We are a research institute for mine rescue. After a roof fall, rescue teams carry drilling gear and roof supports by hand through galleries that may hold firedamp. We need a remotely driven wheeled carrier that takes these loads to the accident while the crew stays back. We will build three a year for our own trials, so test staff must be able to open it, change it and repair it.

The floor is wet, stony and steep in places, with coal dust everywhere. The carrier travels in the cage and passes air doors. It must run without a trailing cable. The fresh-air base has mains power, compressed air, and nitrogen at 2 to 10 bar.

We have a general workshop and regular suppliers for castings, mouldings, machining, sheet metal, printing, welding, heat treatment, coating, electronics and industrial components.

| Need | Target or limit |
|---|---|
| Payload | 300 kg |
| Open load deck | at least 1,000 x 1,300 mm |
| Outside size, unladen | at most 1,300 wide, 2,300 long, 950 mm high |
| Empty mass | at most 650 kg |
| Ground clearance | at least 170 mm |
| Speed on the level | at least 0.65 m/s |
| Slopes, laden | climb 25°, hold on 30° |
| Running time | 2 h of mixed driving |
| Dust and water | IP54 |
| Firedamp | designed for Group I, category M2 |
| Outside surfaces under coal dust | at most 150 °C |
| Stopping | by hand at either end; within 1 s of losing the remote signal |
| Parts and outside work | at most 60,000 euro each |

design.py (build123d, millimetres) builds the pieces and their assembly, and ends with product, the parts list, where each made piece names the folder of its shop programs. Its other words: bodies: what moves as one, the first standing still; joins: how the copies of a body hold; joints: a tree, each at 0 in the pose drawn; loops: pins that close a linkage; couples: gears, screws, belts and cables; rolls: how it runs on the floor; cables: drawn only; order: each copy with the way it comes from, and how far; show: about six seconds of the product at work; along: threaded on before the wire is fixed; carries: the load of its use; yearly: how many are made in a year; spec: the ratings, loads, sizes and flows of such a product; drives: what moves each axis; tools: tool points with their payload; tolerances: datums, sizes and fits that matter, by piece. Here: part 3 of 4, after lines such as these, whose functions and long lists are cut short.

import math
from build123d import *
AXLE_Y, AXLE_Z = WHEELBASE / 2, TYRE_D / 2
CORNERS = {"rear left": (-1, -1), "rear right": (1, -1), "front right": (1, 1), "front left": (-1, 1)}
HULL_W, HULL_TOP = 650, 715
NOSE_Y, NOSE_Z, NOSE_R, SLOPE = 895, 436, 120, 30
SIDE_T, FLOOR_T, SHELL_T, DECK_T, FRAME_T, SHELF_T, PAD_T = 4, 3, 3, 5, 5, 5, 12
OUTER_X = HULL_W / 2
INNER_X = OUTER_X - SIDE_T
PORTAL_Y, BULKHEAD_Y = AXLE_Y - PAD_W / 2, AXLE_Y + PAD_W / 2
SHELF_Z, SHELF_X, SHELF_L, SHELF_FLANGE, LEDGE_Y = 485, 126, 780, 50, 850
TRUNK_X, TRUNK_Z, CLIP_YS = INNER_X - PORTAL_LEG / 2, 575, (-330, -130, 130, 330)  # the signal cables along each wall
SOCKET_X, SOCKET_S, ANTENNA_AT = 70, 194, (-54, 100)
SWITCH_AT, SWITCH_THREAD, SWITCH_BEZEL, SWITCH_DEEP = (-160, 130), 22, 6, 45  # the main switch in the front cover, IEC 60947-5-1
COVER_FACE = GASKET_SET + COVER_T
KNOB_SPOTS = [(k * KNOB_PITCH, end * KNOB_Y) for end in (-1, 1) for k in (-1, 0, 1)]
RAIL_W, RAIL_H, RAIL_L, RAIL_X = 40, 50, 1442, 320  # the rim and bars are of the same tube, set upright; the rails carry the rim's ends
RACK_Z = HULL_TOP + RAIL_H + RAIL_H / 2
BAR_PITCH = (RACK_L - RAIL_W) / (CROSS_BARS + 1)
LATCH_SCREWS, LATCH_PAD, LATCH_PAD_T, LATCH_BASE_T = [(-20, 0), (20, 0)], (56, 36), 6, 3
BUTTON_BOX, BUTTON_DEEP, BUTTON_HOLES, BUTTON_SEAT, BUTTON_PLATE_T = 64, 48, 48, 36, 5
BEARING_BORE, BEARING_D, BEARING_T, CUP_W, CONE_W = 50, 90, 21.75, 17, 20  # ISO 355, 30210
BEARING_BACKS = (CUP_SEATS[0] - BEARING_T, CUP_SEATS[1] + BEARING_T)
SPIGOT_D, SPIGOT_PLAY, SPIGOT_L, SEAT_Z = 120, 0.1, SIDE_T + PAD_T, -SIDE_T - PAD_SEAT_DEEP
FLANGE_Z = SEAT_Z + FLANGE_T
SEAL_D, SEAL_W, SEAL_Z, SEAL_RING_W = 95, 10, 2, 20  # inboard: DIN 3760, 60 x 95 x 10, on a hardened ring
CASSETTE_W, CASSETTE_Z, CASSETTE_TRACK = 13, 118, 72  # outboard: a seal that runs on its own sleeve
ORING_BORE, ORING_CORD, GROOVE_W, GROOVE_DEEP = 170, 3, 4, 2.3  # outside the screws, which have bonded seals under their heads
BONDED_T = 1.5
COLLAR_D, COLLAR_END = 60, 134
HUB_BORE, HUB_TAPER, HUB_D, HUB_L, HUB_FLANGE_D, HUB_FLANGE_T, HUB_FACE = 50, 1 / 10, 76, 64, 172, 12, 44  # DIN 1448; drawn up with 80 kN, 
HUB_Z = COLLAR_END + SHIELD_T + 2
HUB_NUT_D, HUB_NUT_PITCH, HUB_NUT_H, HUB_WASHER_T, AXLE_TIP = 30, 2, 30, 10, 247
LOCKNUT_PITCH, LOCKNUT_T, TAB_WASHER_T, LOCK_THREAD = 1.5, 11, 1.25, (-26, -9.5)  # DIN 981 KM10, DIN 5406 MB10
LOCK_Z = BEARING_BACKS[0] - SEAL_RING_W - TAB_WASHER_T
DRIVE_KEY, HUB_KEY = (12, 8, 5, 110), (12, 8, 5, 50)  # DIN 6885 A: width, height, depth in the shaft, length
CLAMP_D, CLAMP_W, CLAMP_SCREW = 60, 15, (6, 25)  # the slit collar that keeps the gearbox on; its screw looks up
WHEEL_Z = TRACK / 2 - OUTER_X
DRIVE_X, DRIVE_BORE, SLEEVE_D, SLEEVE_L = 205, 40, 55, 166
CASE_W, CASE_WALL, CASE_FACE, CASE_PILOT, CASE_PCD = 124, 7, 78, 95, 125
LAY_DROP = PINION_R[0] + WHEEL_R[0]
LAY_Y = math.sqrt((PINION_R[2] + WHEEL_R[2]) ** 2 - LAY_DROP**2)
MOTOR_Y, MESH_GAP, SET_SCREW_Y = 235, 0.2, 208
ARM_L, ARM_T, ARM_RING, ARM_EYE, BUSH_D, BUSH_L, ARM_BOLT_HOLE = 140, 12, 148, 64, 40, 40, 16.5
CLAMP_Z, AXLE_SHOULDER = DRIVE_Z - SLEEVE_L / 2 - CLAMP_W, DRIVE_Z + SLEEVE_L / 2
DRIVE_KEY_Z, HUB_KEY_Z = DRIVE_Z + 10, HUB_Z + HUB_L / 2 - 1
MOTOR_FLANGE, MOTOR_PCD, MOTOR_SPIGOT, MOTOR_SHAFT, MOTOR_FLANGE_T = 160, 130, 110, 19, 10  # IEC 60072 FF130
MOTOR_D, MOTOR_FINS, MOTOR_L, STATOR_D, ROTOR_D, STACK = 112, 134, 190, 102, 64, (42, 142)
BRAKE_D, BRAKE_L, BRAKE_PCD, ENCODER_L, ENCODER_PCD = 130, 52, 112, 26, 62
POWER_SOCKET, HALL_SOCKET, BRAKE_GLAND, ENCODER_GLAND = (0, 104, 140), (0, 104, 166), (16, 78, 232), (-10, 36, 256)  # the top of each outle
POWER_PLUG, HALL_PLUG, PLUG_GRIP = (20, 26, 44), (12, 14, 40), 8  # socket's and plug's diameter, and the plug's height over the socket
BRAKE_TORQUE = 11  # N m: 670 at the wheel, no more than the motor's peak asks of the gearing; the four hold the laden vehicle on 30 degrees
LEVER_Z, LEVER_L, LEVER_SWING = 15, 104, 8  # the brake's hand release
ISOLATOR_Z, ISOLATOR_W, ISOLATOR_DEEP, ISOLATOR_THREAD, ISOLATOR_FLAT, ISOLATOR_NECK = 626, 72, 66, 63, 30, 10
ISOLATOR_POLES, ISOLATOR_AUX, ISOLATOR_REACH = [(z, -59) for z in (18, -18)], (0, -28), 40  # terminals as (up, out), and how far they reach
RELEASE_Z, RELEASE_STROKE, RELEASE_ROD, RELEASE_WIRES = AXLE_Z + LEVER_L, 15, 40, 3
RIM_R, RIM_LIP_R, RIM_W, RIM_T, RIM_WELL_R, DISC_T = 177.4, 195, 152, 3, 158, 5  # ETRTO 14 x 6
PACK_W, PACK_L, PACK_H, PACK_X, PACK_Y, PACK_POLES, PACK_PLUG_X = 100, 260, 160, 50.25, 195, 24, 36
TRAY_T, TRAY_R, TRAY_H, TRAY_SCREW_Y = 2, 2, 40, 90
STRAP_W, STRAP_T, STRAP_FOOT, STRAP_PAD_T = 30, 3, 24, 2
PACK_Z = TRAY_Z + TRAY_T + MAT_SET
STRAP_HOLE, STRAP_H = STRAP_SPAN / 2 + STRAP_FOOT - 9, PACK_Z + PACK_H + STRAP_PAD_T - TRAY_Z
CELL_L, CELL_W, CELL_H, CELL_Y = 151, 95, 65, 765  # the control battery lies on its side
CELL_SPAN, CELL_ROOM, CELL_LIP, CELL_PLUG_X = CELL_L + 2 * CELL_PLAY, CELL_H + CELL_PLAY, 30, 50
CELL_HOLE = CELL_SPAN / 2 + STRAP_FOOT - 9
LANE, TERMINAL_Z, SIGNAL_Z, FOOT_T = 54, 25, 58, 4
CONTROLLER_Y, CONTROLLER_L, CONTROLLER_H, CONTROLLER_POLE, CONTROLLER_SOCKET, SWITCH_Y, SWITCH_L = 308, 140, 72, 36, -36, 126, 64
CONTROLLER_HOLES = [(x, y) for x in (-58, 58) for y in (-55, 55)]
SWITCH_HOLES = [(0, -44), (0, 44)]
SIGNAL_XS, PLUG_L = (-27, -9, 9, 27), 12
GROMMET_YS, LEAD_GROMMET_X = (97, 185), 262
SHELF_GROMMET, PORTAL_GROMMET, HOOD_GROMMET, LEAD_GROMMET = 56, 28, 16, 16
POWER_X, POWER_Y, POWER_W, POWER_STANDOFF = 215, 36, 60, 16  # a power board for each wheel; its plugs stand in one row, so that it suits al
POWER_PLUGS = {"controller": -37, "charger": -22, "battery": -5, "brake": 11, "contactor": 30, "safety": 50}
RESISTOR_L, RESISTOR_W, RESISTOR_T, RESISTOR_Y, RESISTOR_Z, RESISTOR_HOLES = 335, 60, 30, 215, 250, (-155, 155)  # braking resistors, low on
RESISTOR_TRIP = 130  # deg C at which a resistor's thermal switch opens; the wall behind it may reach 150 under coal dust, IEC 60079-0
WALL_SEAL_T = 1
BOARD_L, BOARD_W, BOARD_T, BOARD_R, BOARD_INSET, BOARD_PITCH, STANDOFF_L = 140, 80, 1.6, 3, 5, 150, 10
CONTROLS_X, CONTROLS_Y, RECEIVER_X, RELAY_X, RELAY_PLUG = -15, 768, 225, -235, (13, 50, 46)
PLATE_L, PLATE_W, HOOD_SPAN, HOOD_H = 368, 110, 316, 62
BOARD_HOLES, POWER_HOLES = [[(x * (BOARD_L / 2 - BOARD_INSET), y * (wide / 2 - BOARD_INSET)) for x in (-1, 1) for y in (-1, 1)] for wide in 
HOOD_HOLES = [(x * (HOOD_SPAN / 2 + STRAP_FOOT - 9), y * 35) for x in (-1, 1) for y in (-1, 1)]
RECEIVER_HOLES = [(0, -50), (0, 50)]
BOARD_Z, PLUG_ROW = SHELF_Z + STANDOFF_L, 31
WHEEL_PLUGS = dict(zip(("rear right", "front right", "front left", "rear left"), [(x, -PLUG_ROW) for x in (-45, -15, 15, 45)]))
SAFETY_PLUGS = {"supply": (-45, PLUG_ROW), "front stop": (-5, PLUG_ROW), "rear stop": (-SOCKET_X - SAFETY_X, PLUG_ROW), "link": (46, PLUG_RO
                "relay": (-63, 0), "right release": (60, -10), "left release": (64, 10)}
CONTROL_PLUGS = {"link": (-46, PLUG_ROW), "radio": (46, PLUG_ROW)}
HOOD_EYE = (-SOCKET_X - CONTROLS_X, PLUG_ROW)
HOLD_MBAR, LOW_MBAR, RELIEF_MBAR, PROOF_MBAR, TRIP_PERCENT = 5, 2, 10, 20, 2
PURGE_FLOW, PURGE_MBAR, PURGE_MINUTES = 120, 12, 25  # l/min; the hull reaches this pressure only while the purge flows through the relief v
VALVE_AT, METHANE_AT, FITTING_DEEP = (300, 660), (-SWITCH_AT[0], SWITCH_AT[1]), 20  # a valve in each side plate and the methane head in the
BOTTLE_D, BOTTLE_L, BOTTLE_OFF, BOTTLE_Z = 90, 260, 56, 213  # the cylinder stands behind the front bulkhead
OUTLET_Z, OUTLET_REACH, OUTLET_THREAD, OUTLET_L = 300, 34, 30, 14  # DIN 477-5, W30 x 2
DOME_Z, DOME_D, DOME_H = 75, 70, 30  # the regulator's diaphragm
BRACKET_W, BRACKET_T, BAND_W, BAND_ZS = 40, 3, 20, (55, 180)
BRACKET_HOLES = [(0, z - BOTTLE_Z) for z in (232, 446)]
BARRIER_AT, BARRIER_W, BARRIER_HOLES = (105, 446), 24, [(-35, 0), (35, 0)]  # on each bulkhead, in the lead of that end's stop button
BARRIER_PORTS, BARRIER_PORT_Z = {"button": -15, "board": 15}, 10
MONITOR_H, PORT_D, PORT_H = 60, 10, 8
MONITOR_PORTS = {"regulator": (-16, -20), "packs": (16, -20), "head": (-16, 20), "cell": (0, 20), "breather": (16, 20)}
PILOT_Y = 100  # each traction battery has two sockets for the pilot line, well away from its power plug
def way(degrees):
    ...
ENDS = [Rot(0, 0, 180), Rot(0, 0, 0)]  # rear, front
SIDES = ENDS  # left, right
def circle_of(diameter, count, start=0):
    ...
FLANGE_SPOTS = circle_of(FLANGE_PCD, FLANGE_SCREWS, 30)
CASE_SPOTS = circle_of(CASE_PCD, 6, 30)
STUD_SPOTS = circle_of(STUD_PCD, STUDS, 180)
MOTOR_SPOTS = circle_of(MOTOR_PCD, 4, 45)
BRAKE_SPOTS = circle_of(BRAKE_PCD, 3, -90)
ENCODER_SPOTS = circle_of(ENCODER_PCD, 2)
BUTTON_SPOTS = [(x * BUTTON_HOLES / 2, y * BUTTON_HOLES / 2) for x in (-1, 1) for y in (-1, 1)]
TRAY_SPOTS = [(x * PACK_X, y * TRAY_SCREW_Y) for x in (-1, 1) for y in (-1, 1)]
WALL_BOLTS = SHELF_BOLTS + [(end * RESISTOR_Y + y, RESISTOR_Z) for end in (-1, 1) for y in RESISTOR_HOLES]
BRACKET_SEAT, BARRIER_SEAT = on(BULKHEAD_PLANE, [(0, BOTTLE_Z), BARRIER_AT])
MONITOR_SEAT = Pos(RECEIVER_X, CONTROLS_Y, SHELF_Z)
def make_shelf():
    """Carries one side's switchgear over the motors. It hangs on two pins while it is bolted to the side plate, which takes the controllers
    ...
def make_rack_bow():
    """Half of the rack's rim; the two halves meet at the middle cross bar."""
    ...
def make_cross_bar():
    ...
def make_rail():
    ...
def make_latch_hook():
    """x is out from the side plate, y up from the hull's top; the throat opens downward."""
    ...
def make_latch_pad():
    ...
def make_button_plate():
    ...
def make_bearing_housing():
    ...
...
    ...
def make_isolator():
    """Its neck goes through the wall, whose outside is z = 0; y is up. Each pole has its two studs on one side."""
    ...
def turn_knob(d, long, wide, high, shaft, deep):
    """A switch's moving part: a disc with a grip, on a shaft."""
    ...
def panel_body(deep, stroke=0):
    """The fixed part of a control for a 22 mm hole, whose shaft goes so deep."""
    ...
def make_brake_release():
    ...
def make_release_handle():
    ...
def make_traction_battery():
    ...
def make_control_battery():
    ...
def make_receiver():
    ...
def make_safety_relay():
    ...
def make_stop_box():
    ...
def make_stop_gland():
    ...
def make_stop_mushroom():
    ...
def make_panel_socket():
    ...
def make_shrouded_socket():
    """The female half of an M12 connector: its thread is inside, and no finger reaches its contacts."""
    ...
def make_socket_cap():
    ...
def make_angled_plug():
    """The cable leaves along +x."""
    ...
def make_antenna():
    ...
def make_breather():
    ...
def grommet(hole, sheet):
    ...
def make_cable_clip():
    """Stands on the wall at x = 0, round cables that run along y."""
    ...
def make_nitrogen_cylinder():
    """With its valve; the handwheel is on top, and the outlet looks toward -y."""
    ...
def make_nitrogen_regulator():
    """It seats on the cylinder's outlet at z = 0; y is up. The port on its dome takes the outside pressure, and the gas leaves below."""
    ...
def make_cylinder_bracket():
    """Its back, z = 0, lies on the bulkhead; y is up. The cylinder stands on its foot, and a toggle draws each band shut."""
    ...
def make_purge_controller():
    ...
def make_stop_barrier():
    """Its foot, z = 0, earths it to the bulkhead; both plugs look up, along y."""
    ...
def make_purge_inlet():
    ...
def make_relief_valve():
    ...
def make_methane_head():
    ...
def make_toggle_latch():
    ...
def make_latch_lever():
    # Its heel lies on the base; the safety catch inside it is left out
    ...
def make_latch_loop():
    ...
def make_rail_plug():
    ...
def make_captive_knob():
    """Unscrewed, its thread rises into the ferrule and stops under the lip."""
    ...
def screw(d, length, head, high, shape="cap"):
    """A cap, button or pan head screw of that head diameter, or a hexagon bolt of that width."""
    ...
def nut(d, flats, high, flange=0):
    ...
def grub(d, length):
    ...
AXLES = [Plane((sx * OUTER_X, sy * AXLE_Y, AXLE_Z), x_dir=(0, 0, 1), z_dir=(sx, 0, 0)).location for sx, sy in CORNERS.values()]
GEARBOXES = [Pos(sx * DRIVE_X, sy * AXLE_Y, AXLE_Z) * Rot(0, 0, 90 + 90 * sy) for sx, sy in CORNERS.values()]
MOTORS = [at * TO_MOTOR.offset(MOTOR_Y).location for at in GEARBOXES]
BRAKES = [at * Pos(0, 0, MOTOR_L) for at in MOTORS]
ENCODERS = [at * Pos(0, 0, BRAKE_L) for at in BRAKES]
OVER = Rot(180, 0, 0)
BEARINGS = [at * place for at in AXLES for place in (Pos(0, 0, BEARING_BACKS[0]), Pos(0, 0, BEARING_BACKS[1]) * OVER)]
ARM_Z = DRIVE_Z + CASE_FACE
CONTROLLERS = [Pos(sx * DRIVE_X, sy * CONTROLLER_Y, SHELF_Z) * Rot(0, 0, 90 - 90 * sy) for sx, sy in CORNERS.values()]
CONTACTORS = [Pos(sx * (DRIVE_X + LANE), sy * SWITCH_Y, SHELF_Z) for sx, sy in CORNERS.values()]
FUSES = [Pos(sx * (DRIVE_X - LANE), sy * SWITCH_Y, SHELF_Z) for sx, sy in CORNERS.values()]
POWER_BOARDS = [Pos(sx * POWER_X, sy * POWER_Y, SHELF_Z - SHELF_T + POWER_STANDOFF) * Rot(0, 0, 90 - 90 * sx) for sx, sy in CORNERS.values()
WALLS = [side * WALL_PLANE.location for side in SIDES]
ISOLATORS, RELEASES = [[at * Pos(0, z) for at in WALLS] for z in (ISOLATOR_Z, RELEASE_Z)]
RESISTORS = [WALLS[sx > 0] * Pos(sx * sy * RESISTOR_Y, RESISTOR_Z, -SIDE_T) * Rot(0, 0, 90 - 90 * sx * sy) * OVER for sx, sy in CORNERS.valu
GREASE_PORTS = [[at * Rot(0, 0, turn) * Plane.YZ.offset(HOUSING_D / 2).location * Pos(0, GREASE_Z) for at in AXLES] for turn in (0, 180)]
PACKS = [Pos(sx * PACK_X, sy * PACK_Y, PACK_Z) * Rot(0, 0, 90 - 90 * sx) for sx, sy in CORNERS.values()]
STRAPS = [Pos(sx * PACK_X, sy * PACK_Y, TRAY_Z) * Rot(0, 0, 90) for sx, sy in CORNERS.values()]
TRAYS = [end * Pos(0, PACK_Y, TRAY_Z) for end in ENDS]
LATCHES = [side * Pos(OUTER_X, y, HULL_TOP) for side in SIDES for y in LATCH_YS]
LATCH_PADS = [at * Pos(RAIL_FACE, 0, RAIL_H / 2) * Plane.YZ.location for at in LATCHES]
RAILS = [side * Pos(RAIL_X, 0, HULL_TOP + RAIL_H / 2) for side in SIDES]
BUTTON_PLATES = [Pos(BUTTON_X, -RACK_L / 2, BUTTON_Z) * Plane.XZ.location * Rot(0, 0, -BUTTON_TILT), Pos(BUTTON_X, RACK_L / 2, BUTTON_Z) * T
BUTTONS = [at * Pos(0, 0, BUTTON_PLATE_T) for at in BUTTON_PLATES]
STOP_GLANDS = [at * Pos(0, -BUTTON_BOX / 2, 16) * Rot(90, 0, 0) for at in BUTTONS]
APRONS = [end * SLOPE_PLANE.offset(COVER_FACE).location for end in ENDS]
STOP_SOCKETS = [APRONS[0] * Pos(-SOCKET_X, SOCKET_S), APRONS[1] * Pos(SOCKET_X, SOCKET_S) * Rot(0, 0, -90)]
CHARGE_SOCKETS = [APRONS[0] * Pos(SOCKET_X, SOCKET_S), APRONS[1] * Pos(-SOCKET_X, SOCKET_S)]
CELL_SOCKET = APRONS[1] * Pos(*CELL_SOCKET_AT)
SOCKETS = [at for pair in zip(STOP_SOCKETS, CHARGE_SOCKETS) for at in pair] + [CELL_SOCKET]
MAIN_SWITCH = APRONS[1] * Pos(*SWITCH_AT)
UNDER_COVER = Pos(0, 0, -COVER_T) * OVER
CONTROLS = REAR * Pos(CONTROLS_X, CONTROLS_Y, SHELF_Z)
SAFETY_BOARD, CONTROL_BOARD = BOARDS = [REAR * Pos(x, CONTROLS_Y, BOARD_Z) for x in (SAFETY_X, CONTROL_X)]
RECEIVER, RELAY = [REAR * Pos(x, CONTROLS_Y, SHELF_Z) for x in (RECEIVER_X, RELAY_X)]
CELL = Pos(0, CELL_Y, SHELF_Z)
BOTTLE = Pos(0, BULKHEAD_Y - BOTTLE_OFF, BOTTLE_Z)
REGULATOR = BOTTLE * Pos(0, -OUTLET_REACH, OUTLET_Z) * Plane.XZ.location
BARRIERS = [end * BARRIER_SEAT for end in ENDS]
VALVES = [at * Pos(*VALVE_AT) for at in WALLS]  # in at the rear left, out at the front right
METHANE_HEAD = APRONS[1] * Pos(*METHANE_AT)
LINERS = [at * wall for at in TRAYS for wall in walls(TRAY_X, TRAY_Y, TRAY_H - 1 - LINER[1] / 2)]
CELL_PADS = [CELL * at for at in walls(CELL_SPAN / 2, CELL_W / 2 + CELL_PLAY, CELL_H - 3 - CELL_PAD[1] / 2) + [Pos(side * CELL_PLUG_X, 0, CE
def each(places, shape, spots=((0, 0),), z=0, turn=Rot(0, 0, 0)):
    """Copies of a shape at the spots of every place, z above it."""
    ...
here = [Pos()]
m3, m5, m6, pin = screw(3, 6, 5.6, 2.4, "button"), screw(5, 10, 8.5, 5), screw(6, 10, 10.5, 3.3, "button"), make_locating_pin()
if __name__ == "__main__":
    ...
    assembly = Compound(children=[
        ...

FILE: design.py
        *each(here, make_captive_knob(), KNOB_SPOTS, HULL_TOP + COVER_FACE),  # Captive knob
        *each(STOP_SOCKETS, make_panel_socket()),  # Stop socket
        *each(CHARGE_SOCKETS, make_panel_socket()),  # Charging socket
        CELL_SOCKET * make_shrouded_socket(),  # Control charging socket-1
        CELL_SOCKET * Pos(0, 0, 11) * screw(12, 7, 15, 6),  # Blanking plug-1
        *each(SOCKETS, nut(16, 20, 4), turn=UNDER_COVER),  # Socket nut
        *each(STOP_SOCKETS, make_angled_plug(), z=3),  # Stop plug
        *each(CHARGE_SOCKETS, make_socket_cap(), z=3),  # Charging cap
        APRONS[0] * Pos(*ANTENNA_AT) * make_antenna(),  # Antenna-1
        APRONS[1] * Pos(*ANTENNA_AT) * make_breather(),  # Breather-1
        *each(APRONS, nut(8, 13, 4), [ANTENNA_AT], turn=UNDER_COVER),  # Thin nut
        MAIN_SWITCH * panel_body(15),  # Main switch-1
        MAIN_SWITCH * Pos(0, 0, SWITCH_BEZEL) * turn_knob(26, 26, 7, 15, 8, 15),  # Main switch knob-1
        *each(RELEASES, make_brake_release()),  # Brake release
        *each(RELEASES, make_release_handle(), z=SWITCH_BEZEL),  # Brake release handle
        *each([at * Pos(0, 0, -SIDE_T) * OVER for at in RELEASES] + [MAIN_SWITCH * UNDER_COVER], nut(SWITCH_THREAD, 27, 5)),  # Switch nut
        VALVES[0] * make_purge_inlet(),  # Purge inlet-1
        VALVES[1] * make_relief_valve(),  # Relief valve-1
        METHANE_HEAD * make_methane_head(),  # Methane head-1
        *each([at * Pos(0, 0, -SIDE_T) * OVER for at in VALVES] + [METHANE_HEAD * UNDER_COVER], nut(SWITCH_THREAD, 27, 5)),  # Fitting nut
        *each(ENDS, make_rack_bow(), z=RACK_Z),  # Rack bow
        *each(here, make_cross_bar(), [(0, k * BAR_PITCH) for k in (-1, 0, 1)], RACK_Z),  # Cross bar
        *each(RAILS, make_rail()),  # Rail
        *each([at * end * Plane.XZ.offset(RAIL_L / 2).location for at in RAILS for end in ENDS], make_rail_plug()),  # Rail plug
        *each(LATCHES, make_latch_hook(), turn=Plane.XZ.location),  # Latch hook
        *each(LATCH_PADS, make_latch_pad()),  # Latch pad
        *each(LATCHES, make_toggle_latch()),  # Toggle latch
        *each(LATCHES, make_latch_lever()),  # Latch lever
        *each(LATCHES, make_latch_loop()),  # Latch loop
        *each(LATCH_PADS, screw(5, 8, 9.5, 2.75, "button"), LATCH_SCREWS, LATCH_PAD_T + LATCH_BASE_T),  # Latch screw
        *each(BUTTON_PLATES, make_button_plate()),  # Button plate
        *each(BUTTONS, make_stop_box()),  # Stop button box

        *each(BUTTONS, make_stop_mushroom(), z=BUTTON_DEEP - 10),  # Emergency stop button
        *each(STOP_GLANDS, make_stop_gland()),  # Stop button gland
        *each(BUTTONS, screw(4, 40, 7, 4), BUTTON_SPOTS, BUTTON_SEAT),  # Button screw
        *each(AXLES, make_bearing_housing()),  # Bearing housing
        *each(AXLES, make_o_ring(), z=SEAT_Z + GROOVE_DEEP / 2),  # O-ring
        *each(AXLES, ring(12.7, 19, BONDED_T), FLANGE_SPOTS, FLANGE_Z),  # Housing screw seal
        *each(AXLES, screw(12, 30, 18, 12), FLANGE_SPOTS, FLANGE_Z + BONDED_T),  # Housing screw
        *each(GREASE_PORTS[0], grease_fitting([(4, 5), (6.5, 7.5), (4, 10.5)])),  # Grease nipple
        *each(GREASE_PORTS[1], grease_fitting([(6, 6)])),  # Grease relief valve
        *each(BEARINGS, make_bearing_cup()),  # Bearing cup
        *each(BEARINGS, make_bearing_cone()),  # Bearing cone
        *each(AXLES, make_cone_spacer(), z=BEARING_BACKS[0] + CONE_W),  # Cone spacer
        *each(AXLES, make_seal_ring(), z=BEARING_BACKS[0] - SEAL_RING_W),  # Seal ring
        *each(AXLES, make_shaft_seal(), z=SEAL_Z, turn=OVER),  # Shaft seal
        *each(AXLES, make_cassette_seal(), z=CASSETTE_Z),  # Cassette seal
        *each(AXLES, make_cassette_sleeve(), z=CASSETTE_Z),  # Cassette sleeve
        *each(AXLES, make_axle()),  # Axle
        *each(AXLES, make_tab_washer(), z=LOCK_Z),  # Tab washer
        *each(AXLES, make_locknut(), z=LOCK_Z, turn=OVER),  # Locknut
        *each(AXLES, key(*DRIVE_KEY), [(DRIVE_BORE / 2, 0)], DRIVE_KEY_Z),  # Drive key
        *each(AXLES, key(*HUB_KEY), [(HUB_KEY_R, 0)], HUB_KEY_Z),  # Hub key
        *each(AXLES, make_mud_shield(), z=COLLAR_END),  # Mud shield
        *each(AXLES, make_hub(), z=HUB_Z),  # Hub
        *each(AXLES, make_wheel_stud(), STUD_SPOTS, HUB_Z + HUB_FACE - HUB_FLANGE_T),  # Wheel stud
        *each(AXLES, ring(31, 68, HUB_WASHER_T), z=HUB_Z + HUB_L),  # Hub washer
        *each(AXLES, nut(HUB_NUT_D, 46, HUB_NUT_H), z=HUB_Z + HUB_L + HUB_WASHER_T),  # Hub nut
        *each(AXLES, make_rim(), z=WHEEL_Z),  # Rim
        *each(AXLES, make_tyre(), z=WHEEL_Z),  # Tyre
        *each(AXLES, nut(14, 19, 18, 28), STUD_SPOTS, HUB_Z + HUB_FACE + DISC_T),  # Wheel nut
        *each(GEARBOXES, make_gearbox_case()),  # Gearbox case
        *each(GEARBOXES, make_gearbox_output()),  # Gearbox output
        *each(GEARBOXES, make_gearbox_layshaft(), [(0, LAY_Y)], -LAY_DROP, Plane.YZ.location),  # Gearbox layshaft
        *each(GEARBOXES, make_gearbox_bevel_shaft(), z=-LAY_DROP, turn=TO_MOTOR.location),  # Gearbox bevel shaft
        *each(GEARBOXES, make_gearbox_input(), turn=TO_MOTOR.location),  # Gearbox input
        *each(GEARBOXES, grub(6, 6), [(-MOTOR_SHAFT / 2 - 6, SET_SCREW_Y)], turn=Plane.ZY.location),  # Set screw
        *each(AXLES, make_shaft_collar(), z=CLAMP_Z),  # Shaft collar
        *each(AXLES, screw(6, 16, 10, 6), [CLAMP_SCREW], CLAMP_Z + CLAMP_W / 2, Plane.YZ.location),  # Collar screw
        *each(AXLES, make_torque_arm(), z=ARM_Z),  # Torque arm
        *each(AXLES, screw(10, 25, 16, 10), CASE_SPOTS, ARM_Z + ARM_T),  # Arm screw
        *each(AXLES, make_arm_bush(), [(ARM_L, 0)], -SPIGOT_L - BUSH_L / 2),  # Arm bush
        *each(AXLES, ring(16.7, 24, BONDED_T), [(ARM_L, 0)]),  # Arm bolt seal
        *each(AXLES, screw(16, 80, 24, 10, "hex"), [(ARM_L, 0)], BONDED_T),  # Arm bolt
        *each(AXLES, nut(16, 24, 19.1), [(ARM_L, 0)], -SPIGOT_L - BUSH_L, OVER),  # Arm nut
        *each(MOTORS, make_motor_case()),  # Motor case
        *each(MOTORS, make_motor_stator()),  # Motor stator
        *each(MOTORS, make_motor_rotor()),  # Motor rotor
        *each(MOTORS, screw(8, 25, 13, 8), MOTOR_SPOTS, MOTOR_FLANGE_T),  # Motor screw
        *each(MOTORS, motor_plug(*POWER_PLUG), [POWER_SOCKET[:2]], POWER_SOCKET[2], TO_MOTOR.location),  # Motor plug
        *each(MOTORS, motor_plug(*HALL_PLUG), [HALL_SOCKET[:2]], HALL_SOCKET[2], TO_MOTOR.location),  # Hall plug
        *each(BRAKES, make_brake()),  # Brake
        *each(BRAKES, make_brake_disc()),  # Brake disc
        *each(BRAKES, make_brake_lever()),  # Brake lever
        *each(BRAKES, screw(6, 60, 10, 6), BRAKE_SPOTS, BRAKE_L),  # Brake screw
        *each(ENCODERS, make_encoder()),  # Encoder
        *each(ENCODERS, ring(12.05, 33, 14), z=4),  # Encoder ring
        *each(ENCODERS, screw(4, 12, 7, 4), ENCODER_SPOTS, FOOT_T),  # Encoder screw
        *each(TRAYS, make_battery_tray()),  # Battery tray
        *each(TRAYS, m6, TRAY_SPOTS, TRAY_T),  # Tray screw
        *each(TRAYS, make_battery_mat(), z=TRAY_T),  # Battery mat
        *each(LINERS, make_tray_liner()),  # Tray liner
        *each(PACKS, make_traction_battery()),  # Traction battery
        *each(STRAPS, make_battery_strap()),  # Battery strap
        *each(STRAPS, make_strap_pad(), z=STRAP_H - STRAP_PAD_T),  # Strap pad
        *each(STRAPS, m6, [(-STRAP_HOLE, 0), (STRAP_HOLE, 0)], STRAP_T),  # Strap screw
        *each(SIDES, make_shelf(), z=SHELF_Z),  # Shelf
        *each(RESISTORS, make_braking_resistor()),  # Braking resistor
        *each(WALLS, ring(6.7, 11, WALL_SEAL_T), WALL_BOLTS),  # Wall bolt seal
        *each(WALLS, screw(6, 12, 10, 4, "hex"), WALL_BOLTS, WALL_SEAL_T),  # Wall bolt
        *each(CONTROLLERS, make_controller()),  # Motor controller
        *each(CONTROLLERS, m5, CONTROLLER_HOLES, FOOT_T),  # Controller screw
        *each(CONTACTORS, make_contactor()),  # Contactor
        *each(FUSES, make_fuse()),  # Fuse
        *each(ISOLATORS, make_isolator()),  # Isolator switch
        *each(ISOLATORS, turn_knob(56, 56, 14, 18, 12, 19), z=ISOLATOR_NECK),  # Isolator handle
        *each(ISOLATORS, nut(ISOLATOR_THREAD, 70, 7)),  # Isolator nut
        *each(CONTACTORS + FUSES, m5, SWITCH_HOLES, FOOT_T),  # Switchgear screw
        *each(POWER_BOARDS, ring(3, 4.2, POWER_STANDOFF), POWER_HOLES, -POWER_STANDOFF),  # Shelf standoff
        *each(POWER_BOARDS, make_power_board()),  # Power board
        *each(SIDES, grommet(LEAD_GROMMET, SHELF_T), [(LEAD_GROMMET_X, 0)], SHELF_Z - SHELF_T),  # Lead grommet
        *each(SIDES, grommet(SHELF_GROMMET, SHELF_T), [(DRIVE_X, end * y) for end in (-1, 1) for y in GROMMET_YS], SHELF_Z - SHELF_T),  # Shelf grommet
        *each([end * Plane.XZ.offset(-PORTAL_Y).location for end in ENDS], grommet(PORTAL_GROMMET, FRAME_T), [(-TRUNK_X, TRUNK_Z), (TRUNK_X, TRUNK_Z)]),  # Portal grommet
        *each(SIDES, make_cable_clip(), [(INNER_X, y) for y in CLIP_YS], TRUNK_Z),  # Cable clip
        CONTROLS * make_board_plate(),  # Board plate-1
        *each(BOARDS, ring(3, 4.2, STANDOFF_L), BOARD_HOLES, -STANDOFF_L),  # Standoff
        SAFETY_BOARD * make_safety_board(),  # Safety board-1
        CONTROL_BOARD * make_control_board(),  # Control board-1
        *(each(POWER_BOARDS, m3, POWER_HOLES, BOARD_T) + each(BOARDS, m3, BOARD_HOLES, BOARD_T)),  # Board screw
        CONTROLS * Pos(0, 0, TRAY_T) * make_board_hood(),  # Board hood-1
        CONTROLS * Pos(*HOOD_EYE, TRAY_T + HOOD_H) * grommet(HOOD_GROMMET, TRAY_T),  # Hood grommet-1
        RECEIVER * make_receiver(),  # Radio receiver-1
        RELAY * make_safety_relay(),  # Safety relay-1
        CELL * make_control_battery(),  # Control battery-1
        *each(CELL_PADS, make_control_battery_pad()),  # Control battery pad
        CELL * make_control_battery_strap(),  # Control battery strap-1
        *(each([CONTROLS], m5, HOOD_HOLES, 2 * TRAY_T) + each([RECEIVER, RELAY], m5, RECEIVER_HOLES, FOOT_T) + each([CELL], m5, [(-CELL_HOLE, 0), (CELL_HOLE, 0)], TRAY_T)),  # Ledge screw
        BRACKET_SEAT * make_cylinder_bracket(),  # Cylinder bracket-1
        BOTTLE * make_nitrogen_cylinder(),  # Nitrogen cylinder-1
        REGULATOR * make_nitrogen_regulator(),  # Nitrogen regulator-1
        MONITOR_SEAT * make_purge_controller(),  # Purge controller-1
        *each(BARRIERS, make_stop_barrier()),  # Stop barrier
        *(each(BARRIERS, m5, BARRIER_HOLES, FOOT_T) + each([BRACKET_SEAT], m5, BRACKET_HOLES, BRACKET_T) + each([MONITOR_SEAT], m5, RECEIVER_HOLES, FOOT_T)),  # Bulkhead screw
    ])


# Electrics
# Traction rails: one for each wheel, 37 V (charged to 41 V), 31 A rated and 45 A peak, in 6 mm2 cable:
#   battery plus > 50 A fuse > isolator pole > contactor > controller > battery minus. The isolators are turned from outside, between the wheels.
#   The wheel's power board bridges the open contactor with 22 ohm, which fills the controller's capacitors in 0.2 s with under 2 A.
# Each controller feeds its motor (3 x 6 mm2), and reads its Hall sensors, thermistor and encoder.
#   Downhill it returns at most 4 A to the battery, and none above 41.5 V. Its chopper burns the rest in 2.2 ohm on the wall: up to 800 W, against 770 W from a lower wheel on 25 degrees.
#   Each resistor's thermal switch is looped into the lead of its side's release switch, so a hot resistor opens all contactors and closes the brakes, even if its chopper has stuck on.
# Each brake (36 V, 0.8 A) is fed by its controller through both poles of a force-guided relay on the power board. That relay's coil lies beside the contactor's,
#   so a stop, a flat control battery or a broken lead closes the brake, whatever the rolling motor generates and whatever the processors do.
# For towing, the T-handle in each side plate pulls that side's two brake levers with about 90 N, and locks; its switch then keeps all contactors open.
# Control rail: 12.8 V, 1.4 A from the control battery > main switch in the front cover > the left isolator's auxiliary contact > safety board (2 A fuse) > safety relay, control board and radio receiver.
# Stop circuit: two channels, each through one contact of the rear and of the front button. The safety relay finds a short between the cores, and picks up again only on a reset pulse,
#   which the start command from the hand transmitter gives. Its output > both release switches and the four thermal switches > the precharge relays, and four relays that the control board enables half a second later.
#   Each of these feeds one contactor's coil (0.15 A) and brake relay (0.06 A); the contactors' auxiliary contacts report back in the same cable.
# On the control board the main processor reads the receiver, and the motor processor reaches each controller over an optically isolated serial line.
# Charging: each end's socket has a pair of pins for each of the two batteries next to it (41 V, 4 A) > blocking diodes and a 7.5 A fuse on the power board > isolator > 50 A fuse > battery.
#   The pins are dead without a charger, and a charger's voltage turns off the contactor's feed. The control battery has a shrouded socket of its own (14.6 V, 2 A), behind its fuse and a blocking diode.
#   The three kinds of socket are keyed differently.
# Firedamp: every part that can spark stands in nitrogen. The hull is purged from a depot cylinder, through the purge inlet and the relief valve; the cylinder on board then makes up for leaks and cooling.
#   The inlet limits the flow to what the relief valve passes, and the purge is timed only while a third pressure switch proves that flow.
#   The breather leads the outside pressure by hose to the purge controller, and on to the regulator's dome; it is not open to the hull.
# Pilot rail: 7.2 V, 5 mA, intrinsically safe, from the purge controller's own cell > screened pilot leads > the control battery, and the four traction batteries one after the other.
#   A battery's potted switch gives current only while the pilot is live; it takes charge without. The controller also feeds and reads the methane head.
#   It drops the pilot on methane, on low pressure at either of its two low switches, or on a fault of its own: all rails go dead, the brakes close, and only a new purge resets it.
#   Each stop button's four cores leave the hull through a barrier, and the antenna through a blocking capacitor.
# The hull is closed against dust and has no fan. Its 5 m2 give off the usual 130 W of loss at about 7 K; the controllers' share goes through the shelves.
#   At full power the batteries are empty in half an hour, in which a motor warms by under 50 K. A descent of 100 m at 25 degrees warms a resistor and its patch of wall by 55 K.


def lead(d, finish, *corners, bend=3.4):
    """A cable on the hull through its corners, each rounded to bend diameters."""
    corners = [Vector(c) for c in corners]
    runs = [(b - a).normalized() for a, b in zip(corners, corners[1:])]
    points = [(corners[0], runs[0])]
    for corner, before, after in zip(corners[1:], runs, runs[1:]):
        reach = max(bend * d * math.tan(math.radians(before.get_angle(after) / 2)), d)
        points += [(corner - before * reach, before), (corner + after * reach, after)]
    points.append((corners[-1], runs[-1]))
    return {"d": d, "finish": finish, "through": [["hull", list(at), list(heading)] for at, heading in points]}


def spot(place, x=0, y=0, z=0):
    return (place * Pos(x, y, z)).position


POWER_Z, SENSOR_Z, BRIDGE_Z, UNDER_HOOD_Z = SHELF_Z + TERMINAL_Z, SHELF_Z + SIGNAL_Z, SHELF_Z + 82, SHELF_Z + 46
PLUG_Y, PACK_TOP = CONTROLLER_Y - CONTROLLER_L / 2 - PLUG_L, PACK_Z + PACK_H + 24
BUNDLE = circle_of(11, 6) + [(0, 0)]  # the cables' places in a wall's bundle


def down_to(board, plug, z=UNDER_HOOD_Z):
    end = spot(board, *plug, BOARD_T)
    return [(end.X, end.Y, z), end]


def over_port(port, z):
    return [Vector(port.X, port.Y, z), port]


def bundled(side, place, y):
    return (side * (TRUNK_X + BUNDLE[place][0]), y, TRUNK_Z + BUNDLE[place][1])


def to_controls(side, place, y, board, plug):
    """From y along a wall's bundle, across behind the rear gearboxes, and under the hood to a plug."""
    turn = -AXLE_Y - 55 - 7 * place
    over, end = down_to(board, plug, UNDER_HOOD_Z + 7 * (plug[1] > 0))
    return [bundled(side, place, y), bundled(side, place, turn), (end.X, turn, over[2]), over, end]


def isolator_terminal(sx, sy, terminal, reach):
    """From a place so far along the wall to a terminal of the isolator."""
    up, out = terminal
    return [(sx * (OUTER_X + out), sy * y, ISOLATOR_Z + up) for y in (reach, ISOLATOR_REACH)]


def wheel_cables(k, name):
    sx, sy = CORNERS[name]
    at = lambda x, y, z: (sx * x, sy * y, z)
    rise = lambda start, z: [start, (start.X, start.Y, z)]
    outlet = lambda top, z, plug=0: rise(spot(MOTORS[k], *top) + (0, 0, plug), z)
    board = lambda plug, z: rise(spot(POWER_BOARDS[k], POWER_PLUGS[plug], 0, BOARD_T), z)
    fuse, switch, pole, wall = DRIVE_X - LANE, DRIVE_X + LANE, PACK_X + PACK_PLUG_X, INNER_X - RESISTOR_T / 2
    near, far, plus, minus = SWITCH_Y - SWITCH_L / 2, SWITCH_Y + SWITCH_L / 2, PACK_Y - PACK_POLES / 2, PACK_Y + PACK_POLES / 2
    supply, hall, encoder, serial = [DRIVE_X + x for x in SIGNAL_XS]
    b_minus, b_plus, place, climb = DRIVE_X - CONTROLLER_POLE, DRIVE_X + CONTROLLER_POLE, int(sy > 0), near - 22
    feed, switched = [isolator_terminal(sx, sy, terminal, climb) for terminal in ISOLATOR_POLES]
    tail, drop, loop_z = CONTROLLER_Y + CONTROLLER_L / 2 + PLUG_L, PORTAL_Y - 23, SHELF_Z + 130
    socket = [spot(CHARGE_SOCKETS[place], 2.6 * sx * sy, 0, z) for z in (-40, -11)]
    release, cutout = spot(RELEASES[sx > 0], RELEASE_WIRES * sx * sy, -6, -SWITCH_DEEP), spot(RESISTORS[k], -RESISTOR_L / 2 - PORT_H, 0, RESISTOR_T / 2)
    return [
        lead(6, "red rubber", at(pole, plus, PACK_TOP), at(pole, plus, POWER_Z), at(fuse, plus, POWER_Z), at(fuse, far, POWER_Z)),
        lead(6, "red rubber", at(fuse, near, POWER_Z), at(fuse, climb, POWER_Z), at(fuse, climb, feed[0][2]), *feed),
        lead(6, "red rubber", at(switch, near, POWER_Z), at(switch, climb, POWER_Z), *switched),
        lead(6, "red rubber", at(switch, far, POWER_Z), at(switch, far + 20, POWER_Z), at(b_plus, PLUG_Y - 20, POWER_Z), at(b_plus, PLUG_Y, POWER_Z)),
        lead(6, "black rubber", at(b_minus, PLUG_Y, POWER_Z), at(b_minus, minus - 4, POWER_Z), at(pole, minus, POWER_Z), at(pole, minus, PACK_TOP)),
        lead(11, "orange rubber", *outlet(POWER_SOCKET, loop_z, POWER_PLUG[2]), *rise(spot(CONTROLLERS[k], 0, CONTROLLER_SOCKET, CONTROLLER_H + PLUG_L), loop_z)[::-1]),
        lead(5, "grey rubber", *outlet(HALL_SOCKET, POWER_Z, HALL_PLUG[2]), at(hall, far + 10, SENSOR_Z), at(hall, PLUG_Y, SENSOR_Z)),
        lead(5, "grey rubber", *outlet(ENCODER_GLAND, SENSOR_Z), at(encoder, far, SENSOR_Z), at(encoder, PLUG_Y, SENSOR_Z)),
        lead(7, "red rubber", at(DRIVE_X, tail, POWER_Z), at(DRIVE_X, drop, POWER_Z), at(wall, drop, POWER_Z), at(wall, drop, RESISTOR_Z), at(wall, RESISTOR_Y + RESISTOR_L / 2, RESISTOR_Z)),
        lead(4, "grey rubber", release, at(LEAD_GROMMET_X, RELEASE_WIRES, release.Z), at(LEAD_GROMMET_X, RELEASE_WIRES, AXLE_Z), at(wall, RELEASE_WIRES, RESISTOR_Z), cutout),
        lead(5, "blue rubber", at(serial, PLUG_Y, SENSOR_Z), at(serial, PLUG_Y - 26, SENSOR_Z), *to_controls(sx, place, sy * (PLUG_Y - 26), CONTROL_BOARD, WHEEL_PLUGS[name])),
        # The power board's leads
        lead(6, "black rubber", *board("controller", SENSOR_Z), at(supply, PLUG_Y, SENSOR_Z)),
        lead(5, "black rubber", *board("brake", BRIDGE_Z), *outlet(BRAKE_GLAND, BRIDGE_Z)[::-1]),
        lead(5, "black rubber", *board("charger", TRUNK_Z + 12), bundled(sx, 5, sy * 170), bundled(sx, 5, sy * (BULKHEAD_Y - 16)), (socket[0].X, sy * (BULKHEAD_Y - 16), TRUNK_Z), *socket),
        lead(3, "red rubber", *board("battery", SENSOR_Z - 8), *rise(Vector(at(switch, near + 2, POWER_Z + 8)), SENSOR_Z - 8)[::-1]),
        lead(4, "grey rubber", *board("contactor", BRIDGE_Z), *rise(spot(CONTACTORS[k], z=SIGNAL_Z + 4), BRIDGE_Z)[::-1]),
        lead(5, "grey rubber", *board("safety", SENSOR_Z), *to_controls(sx, 2 + place, sy * POWER_Y - 50, SAFETY_BOARD, WHEEL_PLUGS[name])),
    ]


def release_cable(k, name):
    """A Bowden cable from the T-handle to the brake's ear, and its wire on to the lever."""
    sx, sy = CORNERS[name]
    rod, start = [spot(RELEASES[sx > 0], RELEASE_WIRES * sx * sy, 0, z) for z in (SWITCH_BEZEL - RELEASE_ROD, -SWITCH_DEEP)]
    ear, lever = spot(BRAKES[k], 0, LEVER_L, BRAKE_L - 6), spot(BRAKES[k], 0, LEVER_L, LEVER_Z + 3)
    sheath = lead(5, "black rubber", start, (ear.X, start.Y, start.Z), ear, bend=13)
    return {**sheath, "through": [[f"{name.split()[1]} release handle", list(rod), [-sx, 0, 0]], *sheath["through"], [f"{name} brake lever", list(lever), [0, sy, 0]]]}

def control_cables():
    """The leads to the end covers have slack, so that a cover can be lifted before they are unplugged."""
    plugs = [[spot(socket, x, 0, 21) for x in (14, 45)] for socket in STOP_SOCKETS]
    glands = [[spot(gland, z=z) for z in (20, out)] for gland, out in zip(STOP_GLANDS, (60, 50))]
    rear_stop = spot(SAFETY_BOARD, *SAFETY_PLUGS["rear stop"], BOARD_T)
    front_drop = spot(STOP_SOCKETS[1], z=(bundled(1, 4, 0)[2] - STOP_SOCKETS[1].position.Z) / way(SLOPE).X)
    cell, charge = [spot(CELL, side * CELL_PLUG_X, -CELL_W / 2 - PLUG_L, CELL_H / 2) for side in (-1, 1)]
    turn, slack_z = AXLE_Y + 70, SHELF_Z + 108
    sunk = lambda place, x, y, start, z: [spot(place, x, y, start), spot(place, x, y, (z - spot(place, x, y).Z) / way(SLOPE).X)]
    switch_in, switch_out = [sunk(MAIN_SWITCH, x, 0, -SWITCH_DEEP, TRUNK_Z) for x in (4, -4)]
    charger, rear_drop = sunk(CELL_SOCKET, 0, 0, -11, SENSOR_Z + 16), sunk(STOP_SOCKETS[0], 0, 0, -11, slack_z)
    aux = lambda end: isolator_terminal(-1, end, ISOLATOR_AUX, ISOLATOR_REACH + 22)
    release = lambda side: [spot(RELEASES[side > 0], 0, 6, -SWITCH_DEEP), (side * LEAD_GROMMET_X, 0, RELEASE_Z + 6), (side * LEAD_GROMMET_X, 0, SENSOR_Z - 20)]
    relay, relay_plug = spot(RELAY, *RELAY_PLUG), down_to(SAFETY_BOARD, SAFETY_PLUGS["relay"])
    radio, aerial = spot(RECEIVER, 0, PLUG_ROW, 38), spot(RECEIVER, 0, -25, 38)
    whip = [spot(APRONS[0], *ANTENNA_AT, z) for z in (-10, -45)]
    link, radio_plug = down_to(SAFETY_BOARD, SAFETY_PLUGS["link"]), down_to(CONTROL_BOARD, CONTROL_PLUGS["radio"])
    loop_y = -CONTROLS_Y - PLATE_W / 2 - 15
    barrier = lambda k, port, z: over_port(spot(BARRIERS[k], BARRIER_PORTS[port], BARRIER_W / 2 + PORT_H, BARRIER_PORT_Z), z)
    rear_in, rear_out, front_in, front_out = barrier(0, "button", slack_z), barrier(0, "board", slack_z - 18), barrier(1, "button", front_drop.Z), barrier(1, "board", front_drop.Z - 20)
    return [
        lead(7, "#34508c rubber", *glands[0], (-68, -800, 652), (-20, -842, 631), plugs[0][0], bend=7),
        lead(7, "#34508c rubber", *glands[1], spot(STOP_SOCKETS[1], 80, 0, 30), *plugs[1][::-1], bend=3.6),
        lead(5, "blue rubber", *rear_drop, (rear_stop.X, rear_in[0].Y, slack_z), *rear_in),
        lead(5, "grey rubber", *rear_out[::-1], (rear_out[0].X, rear_stop.Y, rear_out[0].Z), *over_port(rear_stop, rear_out[0].Z)),
        lead(5, "blue rubber", spot(STOP_SOCKETS[1], z=-11), front_drop, *front_in),
        lead(5, "grey rubber", *front_out[::-1], (front_out[0].X, turn, front_out[0].Z), *to_controls(1, 4, turn, SAFETY_BOARD, SAFETY_PLUGS["front stop"])),
        lead(5, "red rubber", cell, (cell.X, turn, cell.Z), (switch_in[1].X, turn, TRUNK_Z), *switch_in[::-1]),
        lead(5, "red rubber", *switch_out, (switch_out[1].X, turn + 30, TRUNK_Z), bundled(-1, 4, turn + 30), bundled(-1, 4, 100), *aux(1)),
        lead(4, "black rubber", *charger, (charger[1].X, turn + 45, charger[1].Z), (charge.X, turn + 45, charger[1].Z), (charge.X, turn + 45, charge.Z), charge),
        lead(5, "red rubber", *aux(-1)[::-1], *to_controls(-1, 4, -100, SAFETY_BOARD, SAFETY_PLUGS["supply"])),
        *[lead(4, "grey rubber", *release(side), *to_controls(side, 6, -45, SAFETY_BOARD, SAFETY_PLUGS[f"{name} release"])) for side, name in ((-1, "left"), (1, "right"))],
        lead(6, "grey rubber", relay, (relay.X, loop_y - 4, relay.Z), (relay_plug[1].X, loop_y - 4, UNDER_HOOD_Z), *relay_plug),
        lead(5, "grey rubber", *link[::-1], *down_to(CONTROL_BOARD, CONTROL_PLUGS["link"])),
        lead(4, "grey rubber", *radio_plug[::-1], (radio_plug[1].X, loop_y, UNDER_HOOD_Z), (radio.X, loop_y, radio.Z + 22), radio + (0, 0, 22), radio),
        lead(3, "black rubber", *whip, (whip[1].X, -turn, whip[1].Z), (aerial.X, -turn, whip[1].Z), (aerial.X, aerial.Y, whip[1].Z), aerial),
    ]


def firedamp_leads():
    """The pilot line, the methane head's lead and the two hoses for the outside pressure; those to the front cover have slack."""
    low, middle, high, chain_z = SHELF_Z + 100, SHELF_Z + 116, SHELF_Z + 130, PACK_TOP + 6
    port = lambda name, z: over_port(spot(MONITOR_SEAT, *MONITOR_PORTS[name], MONITOR_H + PORT_H), z)
    pilot = lambda sx, sy, end, z: over_port(Vector(sx * (PACK_X + PACK_PLUG_X), sy * (PACK_Y + end * PILOT_Y), PACK_Z + PACK_H + PORT_H), z)
    sunk = lambda place, start, z: [spot(place, z=(z - place.position.Z) / way(SLOPE).X), spot(place, z=start)]
    to_packs, to_cell, to_head, to_breather, to_dome = port("packs", low), port("cell", low), port("head", middle), port("breather", high), port("regulator", low)
    head, breather = sunk(METHANE_HEAD, -FITTING_DEEP, middle), sunk(APRONS[1] * Pos(*ANTENNA_AT), -10, high)
    first, cell, dome = pilot(1, 1, 1, low), spot(CELL, CELL_PLUG_X, CELL_W / 2 + PORT_H, CELL_H / 2), over_port(spot(REGULATOR, 0, DOME_H / 2 + PORT_H, DOME_Z), low)
    links = [((1, 1, -1), (1, -1, -1)), ((1, -1, 1), (-1, -1, 1)), ((-1, -1, -1), (-1, 1, -1))]
    turn, back = BULKHEAD_Y - 26, LEDGE_Y - 10
    return [
        lead(4, "blue rubber", *to_packs[::-1], (to_packs[0].X, turn, low), bundled(1, 2, AXLE_Y), bundled(1, 2, first[0].Y), *first),
        *[lead(4, "blue rubber", *pilot(*start, chain_z)[::-1], *pilot(*end, chain_z)) for start, end in links],
        lead(4, "blue rubber", *to_cell[::-1], (to_cell[0].X, back, low), (to_cell[0].X, back, cell.Z), (cell.X, back, cell.Z), cell),
        lead(4, "blue rubber", *to_head[::-1], (to_head[0].X, BULKHEAD_Y, middle), (head[0].X, BULKHEAD_Y, middle), *head),
        lead(4, "white rubber", *to_breather[::-1], (to_breather[0].X, turn, high), (breather[0].X, turn, high), *breather),
        lead(4, "white rubber", *to_dome[::-1], (to_dome[0].X, dome[0].Y, low), *dome),
    ]


def copies(piece, count, first=1):
    return [f"{piece}-{first + n}" for n in range(count)]


def of(k, *pieces):
    """The copies that belong to place k; a piece is a name, or a name and how many each place has."""
    pairs = [(piece, 1) if isinstance(piece, str) else piece for piece in pieces]
    return [copy for piece, count in pairs for copy in copies(piece, count, k * count + 1)]


def heading(place, z=1):
    return list(spot(place, z=z) - place.position)


def put(names, way=(0, 0, 1), travel=60):
    return {"put": names, "from": list(way), "travel": travel}


def made(material, finish):
    return {"material": material, "finish": finish}


def unit(name, finish, material, grams, **more):
    return {"bought": name, "finish": finish, "material": material, "grams": grams, **more}


def thread(male, d, pitch, start, end, at=(0, 0)):
    return {"male": male, "d": d, "pitch": pitch, "from": [*at, start], "to": [*at, end]}


YELLOW, HULL_STEEL, BRIGHT = "#d8b400 paint", "structural steel S355", made("stainless steel 304", "stainless steel")
MADE = {
    **dict.fromkeys(("Side plate", "Floor", "Nose shell", "Deck", "Bulkhead", "Portal", "Shelf", "Drive pad", "Latch hook", "Top cover", "Cover rib", "Rear cover", "Front cover"), made(HULL_STEEL, YELLOW)),
    **dict.fromkeys(("Rack bow", "Cross bar", "Rail", "Latch pad", "Button plate", "Mud shield"), BRIGHT),
    **dict.fromkeys(("Top gasket", "End gasket", "Battery mat", "Tray liner", "Control battery pad"), made("foam", "black rubber")),
    **dict.fromkeys(("Battery tray", "Battery strap", "Control battery strap", "Board plate", "Board hood"), made("galvanised steel DX51D", "zinc steel")),
    **dict.fromkeys(("Control board", "Safety board", "Power board"), made("FR4", "green plastic")),
    **dict.fromkeys(("Tray bearer", "Bolt boss", "Knob boss", "Rack pin", "Locating pin", "Drain boss"), made("mild steel S235", YELLOW)),
    "Axle": made("stainless steel 420", "stainless steel"),  # hardened and tempered, so it does not gall in the hub or its nut
    "Hub": made("stainless steel 316", "stainless steel"),
    "Cone spacer": made(HULL_STEEL, "steel"),
    "Strap pad": made("rubber NBR", "black rubber"),
    "Lifting lug": made(HULL_STEEL, "#b4281e paint"),
    "Bearing housing": made("steel C45", "black paint"),
    "Torque arm": made(HULL_STEEL, "zinc steel"),
}
STANDARD = {
    "Cover stud": "ISO4026 M6x25", "Wing nut": "DIN315 M6", "Cover washer": "ISO7089 M8", "Cover bolt": "ISO4017 M8x16",
    "Thin nut": "ISO4035 M8", "Latch screw": "ISO7380 M5x8", "Button screw": "ISO4762 M4x40", "O-ring": f"ORING {ORING_BORE}x{ORING_CORD}",
    "Housing screw": "ISO4762 M12x30", "Collar screw": "ISO4762 M6x16", "Arm screw": "ISO4762 M10x25", "Arm bolt": "ISO4017 M16x80", "Arm nut": "ISO7040 M16",
    "Motor screw": "ISO4762 M8x25", "Brake screw": "ISO4762 M6x60", "Encoder screw": "ISO4762 M4x12", "Tray screw": "ISO7380 M6x10", "Strap screw": "ISO7380 M6x10",
    "Controller screw": "ISO4762 M5x10", "Switchgear screw": "ISO4762 M5x10", "Ledge screw": "ISO4762 M5x10", "Standoff": "STANDOFF M3x10", "Board screw": "ISO7045 M3x6",
    "Set screw": "ISO4026 M6x6", "Shelf standoff": f"STANDOFF M3x{POWER_STANDOFF}", "Wall bolt": "ISO4017 M6x12", "Drain plug": "ISO4026 M10x10 with thread sealant",
    "Bulkhead screw": "ISO4762 M5x10",
}
# The vehicle shakes, so every screw is ordered locked; thread lock would crack plastic cases, so those have a nylon patch
for name in ("Cover stud", "Cover bolt", "Latch screw", "Housing screw", "Collar screw", "Wall bolt", "Arm screw", "Motor screw", "Brake screw", "Encoder screw", "Set screw", "Tray screw", "Strap screw",
             "Controller screw", "Switchgear screw"):
    STANDARD[name] += " with thread lock"
for name in ("Ledge screw", "Bulkhead screw", "Button screw", "Board screw"):
    STANDARD[name] += " with nylon patch"
GEARBOX = "helical-bevel gearbox size 57, ratio 60.8, 600 N m, hollow shaft 40, oil-filled, with lifting eye"  # 600 N m is for continuous running; a peak or a stop asks 1.1 times that for under a second
MOTOR = "brushless DC motor 36 V 1 kW, 8 N m at 1216 rpm, 11.3 N m peak, with Hall sensors and thermistor"
BRAKE = f"spring-applied brake {BRAKE_TORQUE} N m, 36 V, with hand release for a cable"
RELEASE = "brake release control: locking T-handle, 15 mm stroke, two Bowden cables and a switch, 22 mm, IP67"
CASSETTE = "cassette seal 60 x 95 x 13, NBR, with stainless sleeve and mud lips"
LATCH = "toggle latch, over-centre, with adjustable loop and safety catch, 2 kN, stainless"
CAPTIVE = "captive star knob 25 with stud M6, in a self-clinching ferrule"
ENCODER = "incremental magnetic encoder 1024 lines, 12 mm shaft"
BEARING = "tapered roller bearing 30210, 50 x 90 x 21.75"
WHEEL = "wheel: conductive lugged tyre 28 x 8-14 on a steel rim 14 x 6, 5 x 140"
STOP = "emergency stop switch, latching, 40 mm mushroom, 2 NC, in an IP65 box with gland"
ISOLATOR = "battery isolator switch, 2 poles 63 A, with auxiliary contact, lockable, panel mount, IP67"
SWITCH = "rotary switch, 2 positions, 10 A, 22 mm, IP67, with plug"
SOCKET_THREADS = [thread(True, 16, 1.5, 0, -11), thread(True, 12, 1, 3, 11)]
FITTING_THREADS = [thread(True, SWITCH_THREAD, 1.5, 0, -FITTING_DEEP)]
# Sockets, switches, release controls, valves, methane head, antenna and breather come with a sealing ring under their shoulder, which is part of their solid
UNITS = {
    "Gearbox case": unit(GEARBOX, "#4a5a6a paint", "cast iron", 13000, threads=[
        *[{"male": False, "d": 10, "pitch": 1.5, "from": [side * CASE_FACE, y, z], "to": [side * (CASE_FACE - 18), y, z]} for side in (-1, 1) for z, y in CASE_SPOTS],
        *[{"male": False, "d": 8, "pitch": 1.25, "from": [x, MOTOR_Y, z], "to": [x, MOTOR_Y - 16, z]} for x, z in MOTOR_SPOTS]]),
    "Gearbox output": unit(GEARBOX, "steel", "steel", 4200),
    "Gearbox layshaft": unit(GEARBOX, "steel", "steel", 1400),
    "Gearbox bevel shaft": unit(GEARBOX, "steel", "steel", 650),
    "Gearbox input": unit(GEARBOX, "steel", "steel", 250, threads=[{"male": False, "d": 6, "pitch": 1, "from": [16, 0, SET_SCREW_Y], "to": [MOTOR_SHAFT / 2, 0, SET_SCREW_Y]}]),
    "Motor case": unit(MOTOR, "black paint", "aluminium", 2700, threads=[
        *[thread(False, 6, 1, MOTOR_L, MOTOR_L - 13, at) for at in BRAKE_SPOTS],
        *[{"male": True, "d": plug[0], "pitch": 1, "from": [x, y, z], "to": [x, y - PLUG_GRIP - 1, z]} for (x, y, z), plug in ((POWER_SOCKET, POWER_PLUG), (HALL_SOCKET, HALL_PLUG))]]),
    "Motor stator": unit(MOTOR, "copper", "steel", 3800),
    "Motor rotor": unit(MOTOR, "steel", "steel", 2700),
    "Brake": unit(BRAKE, "zinc steel", "steel", 2400, threads=[thread(False, 4, 0.7, BRAKE_L, BRAKE_L - 11, at) for at in ENCODER_SPOTS]),
    "Brake disc": unit(BRAKE, "dark grey plastic", "steel", 250),
    "Brake lever": unit(BRAKE, "zinc steel", "steel", 100),
    "Brake release": unit(RELEASE, "stainless steel", "stainless steel", 110, threads=[thread(True, SWITCH_THREAD, 1.5, 0, -14)]),
    "Brake release handle": unit(RELEASE, "black plastic", "PA6", 30),
    "Motor plug": unit("circular power plug, keyed, 3 poles 50 A, with M20 coupling sleeve", "black plastic", "PA6", 40, threads=[thread(False, POWER_PLUG[0], 1, -PLUG_GRIP, 0)]),
    "Hall plug": unit("M12 plug, A-coded, 8 poles, straight", "black plastic", "PA6", 12, threads=[thread(False, HALL_PLUG[0], 1, -PLUG_GRIP, 0)]),
    "Encoder": unit(ENCODER, "aluminium", "aluminium", 100),
    "Encoder ring": unit(ENCODER, "blackened steel", "steel", 50),
    "Bearing cup": unit(BEARING, "steel", "bearing steel", 170),
    "Bearing cone": unit(BEARING, "steel", "bearing steel", 370),
    "Shaft seal": unit("double-lip shaft seal DIN 3760 AS 60 x 95 x 10, NBR", "black rubber", "rubber NBR", 55),
    "Seal ring": unit("inner ring IR 50 x 60 x 20 EGS, 60 HRC, ground without lead for seals", "steel", "bearing steel", 130),
    "Cassette seal": unit(CASSETTE, "black rubber", "rubber NBR", 90),
    "Cassette sleeve": unit(CASSETTE, "stainless steel", "stainless steel", 60),
    "Grease nipple": unit("grease nipple DIN 71412 A M6", "stainless steel", "stainless steel", 3, threads=[thread(True, 6, 1, 0, -5.5)]),
    "Grease relief valve": unit("grease relief valve M6, 0.3 bar", "stainless steel", "stainless steel", 3, threads=[thread(True, 6, 1, 0, -5.5)]),
    "Shaft collar": unit("slit clamp collar 40 x 60 x 15", "blackened steel", "steel", 170,
                         threads=[{"male": False, "d": 6, "pitch": 1, "from": [-0.75, CLAMP_SCREW[1], CLAMP_W / 2], "to": [-16, CLAMP_SCREW[1], CLAMP_W / 2]}]),
    "Locknut": unit("locknut DIN 981 KM10, M50 x 1.5", "steel", "steel", 150, threads=[thread(False, BEARING_BORE, LOCKNUT_PITCH, 0, LOCKNUT_T)]),
    "Tab washer": unit("tab washer DIN 5406 MB10", "steel", "steel", 16),
    "Drive key": unit("parallel key DIN 6885 A 12 x 8 x 110", "steel", "steel", 80),
    "Hub key": unit("parallel key DIN 6885 A 12 x 8 x 50", "stainless steel", "stainless steel", 36),
    "Hub washer": unit("washer DIN 7349, 31 x 68 x 10, A4", "stainless steel", "stainless steel", 225),
    "Housing screw seal": unit("bonded seal washer 12.7 x 19 x 1.5, with NBR lip", "stainless steel", "stainless steel", 2),
    "Wall bolt seal": unit("bonded seal washer 6.7 x 11 x 1, with FKM lip", "stainless steel", "stainless steel", 0.5),
    "Arm bolt seal": unit("bonded seal washer 16.7 x 24 x 1.5, with NBR lip", "stainless steel", "stainless steel", 3),
    "Hub nut": unit("nylon-insert nut DIN 985 M30 x 2, A4", "stainless steel", "stainless steel", 210, threads=[thread(False, HUB_NUT_D, HUB_NUT_PITCH, 0, HUB_NUT_H)]),
    "Wheel stud": unit("knurled wheel stud M14 x 1.5 x 40, 10.9", "zinc steel", "steel", 66, threads=[thread(True, 14, 1.5, HUB_FLANGE_T, 40)]),
    "Wheel nut": unit("flanged wheel nut M14 x 1.5", "zinc steel", "steel", 32, threads=[thread(False, 14, 1.5, 0, 18)]),
    "Tyre": unit(WHEEL, "black rubber", "rubber NR", 11000),
    "Rim": unit(WHEEL, "black paint", "steel", 7000),
    "Arm bush": unit("rubber-metal bush 16 x 40 x 40", "blackened steel", "steel", 150),
    "Traction battery": unit("lithium-polymer battery 37 V 16 Ah, encapsulated, with protection board, pilot input, thermistor and two rope handles", "#2a4f9b plastic", "ABS", 7000),
    "Control battery": unit("LiFePO4 battery 12.8 V 9 Ah, encapsulated, with protection board, pilot input, charging diode, thermistor and fuse", "dark grey plastic", "ABS", 1400),
    "Motor controller": unit("brushless motor controller 24 to 48 V, 50 A, potted, with braking chopper, brake output and serial port", "aluminium", "aluminium", 1400),
    "Braking resistor": unit(f"braking resistor 2.2 ohm 500 W, aluminium-housed, with thermal switch: NC, 3 A, opens at {RESISTOR_TRIP} C", "aluminium", "aluminium", 1000,
                             threads=[thread(False, 6, 1, 0, 12, (x, 0)) for x in RESISTOR_HOLES]),
    "Safety relay": unit("safety relay 12 V 2 W, two channels with cross-fault detection and monitored reset, for loops to 150 ohm, force-guided contacts 6 A, category 4", "yellow plastic", "PA6", 250),
    "Contactor": unit("sealed DC contactor 100 A, coil 12 V 1.7 W, with auxiliary contact", "black plastic", "PA6", 250),
    "Fuse": unit("fuse 50 A 58 V in a covered holder", "dark grey plastic", "PA6", 70),
    "Isolator switch": unit(ISOLATOR, "black plastic", "PA6", 350, threads=[thread(True, ISOLATOR_THREAD, 1.5, -SIDE_T, ISOLATOR_NECK)]),
    "Isolator nut": unit("locknut M63 x 1.5", "black plastic", "PA6", 12, threads=[thread(False, ISOLATOR_THREAD, 1.5, 0, 7)]),
    "Isolator handle": unit(ISOLATOR, "red plastic", "PA6", 30),
    "Main switch": unit(SWITCH, "stainless steel", "stainless steel", 50, threads=[thread(True, SWITCH_THREAD, 1.5, 0, -14)]),
    "Main switch knob": unit(SWITCH, "black plastic", "PA6", 6),
    "Switch nut": unit("locknut M22 x 1.5", "stainless steel", "stainless steel", 9, threads=[thread(False, SWITCH_THREAD, 1.5, 0, 5)]),
    "Radio receiver": unit("radio receiver 12 V 1 W, 433 MHz, serial port, with socket for an outside antenna, sold paired with its hand transmitter (Ex ia I)",
                           "dark grey plastic", "ABS", 160),  # the operator carries the transmitter
    "Antenna": unit("whip antenna 433 MHz with potted blocking capacitor, M8 panel mount", "#4a4420 plastic", "TPU", 20, threads=[thread(True, 8, 1.25, 0, -10)]),
    "Breather": unit("breather vent M8 with membrane and a push-in port for 4 mm hose, IP67", "stainless steel", "stainless steel", 10, threads=[thread(True, 8, 1.25, 0, -10)]),
    "Nitrogen cylinder": unit("nitrogen cylinder 1.1 l, 300 bar, carbon-wrapped, filled, with valve and flow limiter 100 l/min", "dark grey paint", "aluminium", 1650,
                              threads=[{"male": True, "d": OUTLET_THREAD, "pitch": 2, "from": [0, -OUTLET_REACH, OUTLET_Z], "to": [0, OUTLET_L - OUTLET_REACH, OUTLET_Z]}]),
    "Nitrogen regulator": unit(f"two-stage nitrogen regulator, 300 bar to {HOLD_MBAR} mbar, 20 l/min, with contents gauge and reference port", "brass", "brass", 650,
                               threads=[thread(False, OUTLET_THREAD, 2, 1 - OUTLET_L, 0)]),
    "Cylinder bracket": unit(f"vehicle bracket for a {BOTTLE_D} mm gas cylinder, with two rubber-lined toggle clamp bands", "stainless steel", "stainless steel", 450),
    "Purge controller": unit(f"purge controller and methane monitor, Ex ia I, with its own cell, two pressure switches at {LOW_MBAR} mbar, trip at {TRIP_PERCENT}% methane, "
                             f"purge timer of {PURGE_MINUTES} min behind a third switch at {PURGE_MBAR} mbar, and latching pilot output", "blue plastic", "PA6", 550),
    "Methane head": unit("infrared methane sensor head 0 to 5%, Ex ia I, with sintered guard, M22 x 1.5, IP67", "stainless steel", "stainless steel", 120, threads=FITTING_THREADS),
    "Purge inlet": unit(f"self-sealing gas coupling with non-return valve, flow limiter {PURGE_FLOW} l/min and cap, for 2 to 10 bar, 5 mm bore, M22 x 1.5, IP67", "stainless steel", "stainless steel", 80, threads=FITTING_THREADS),
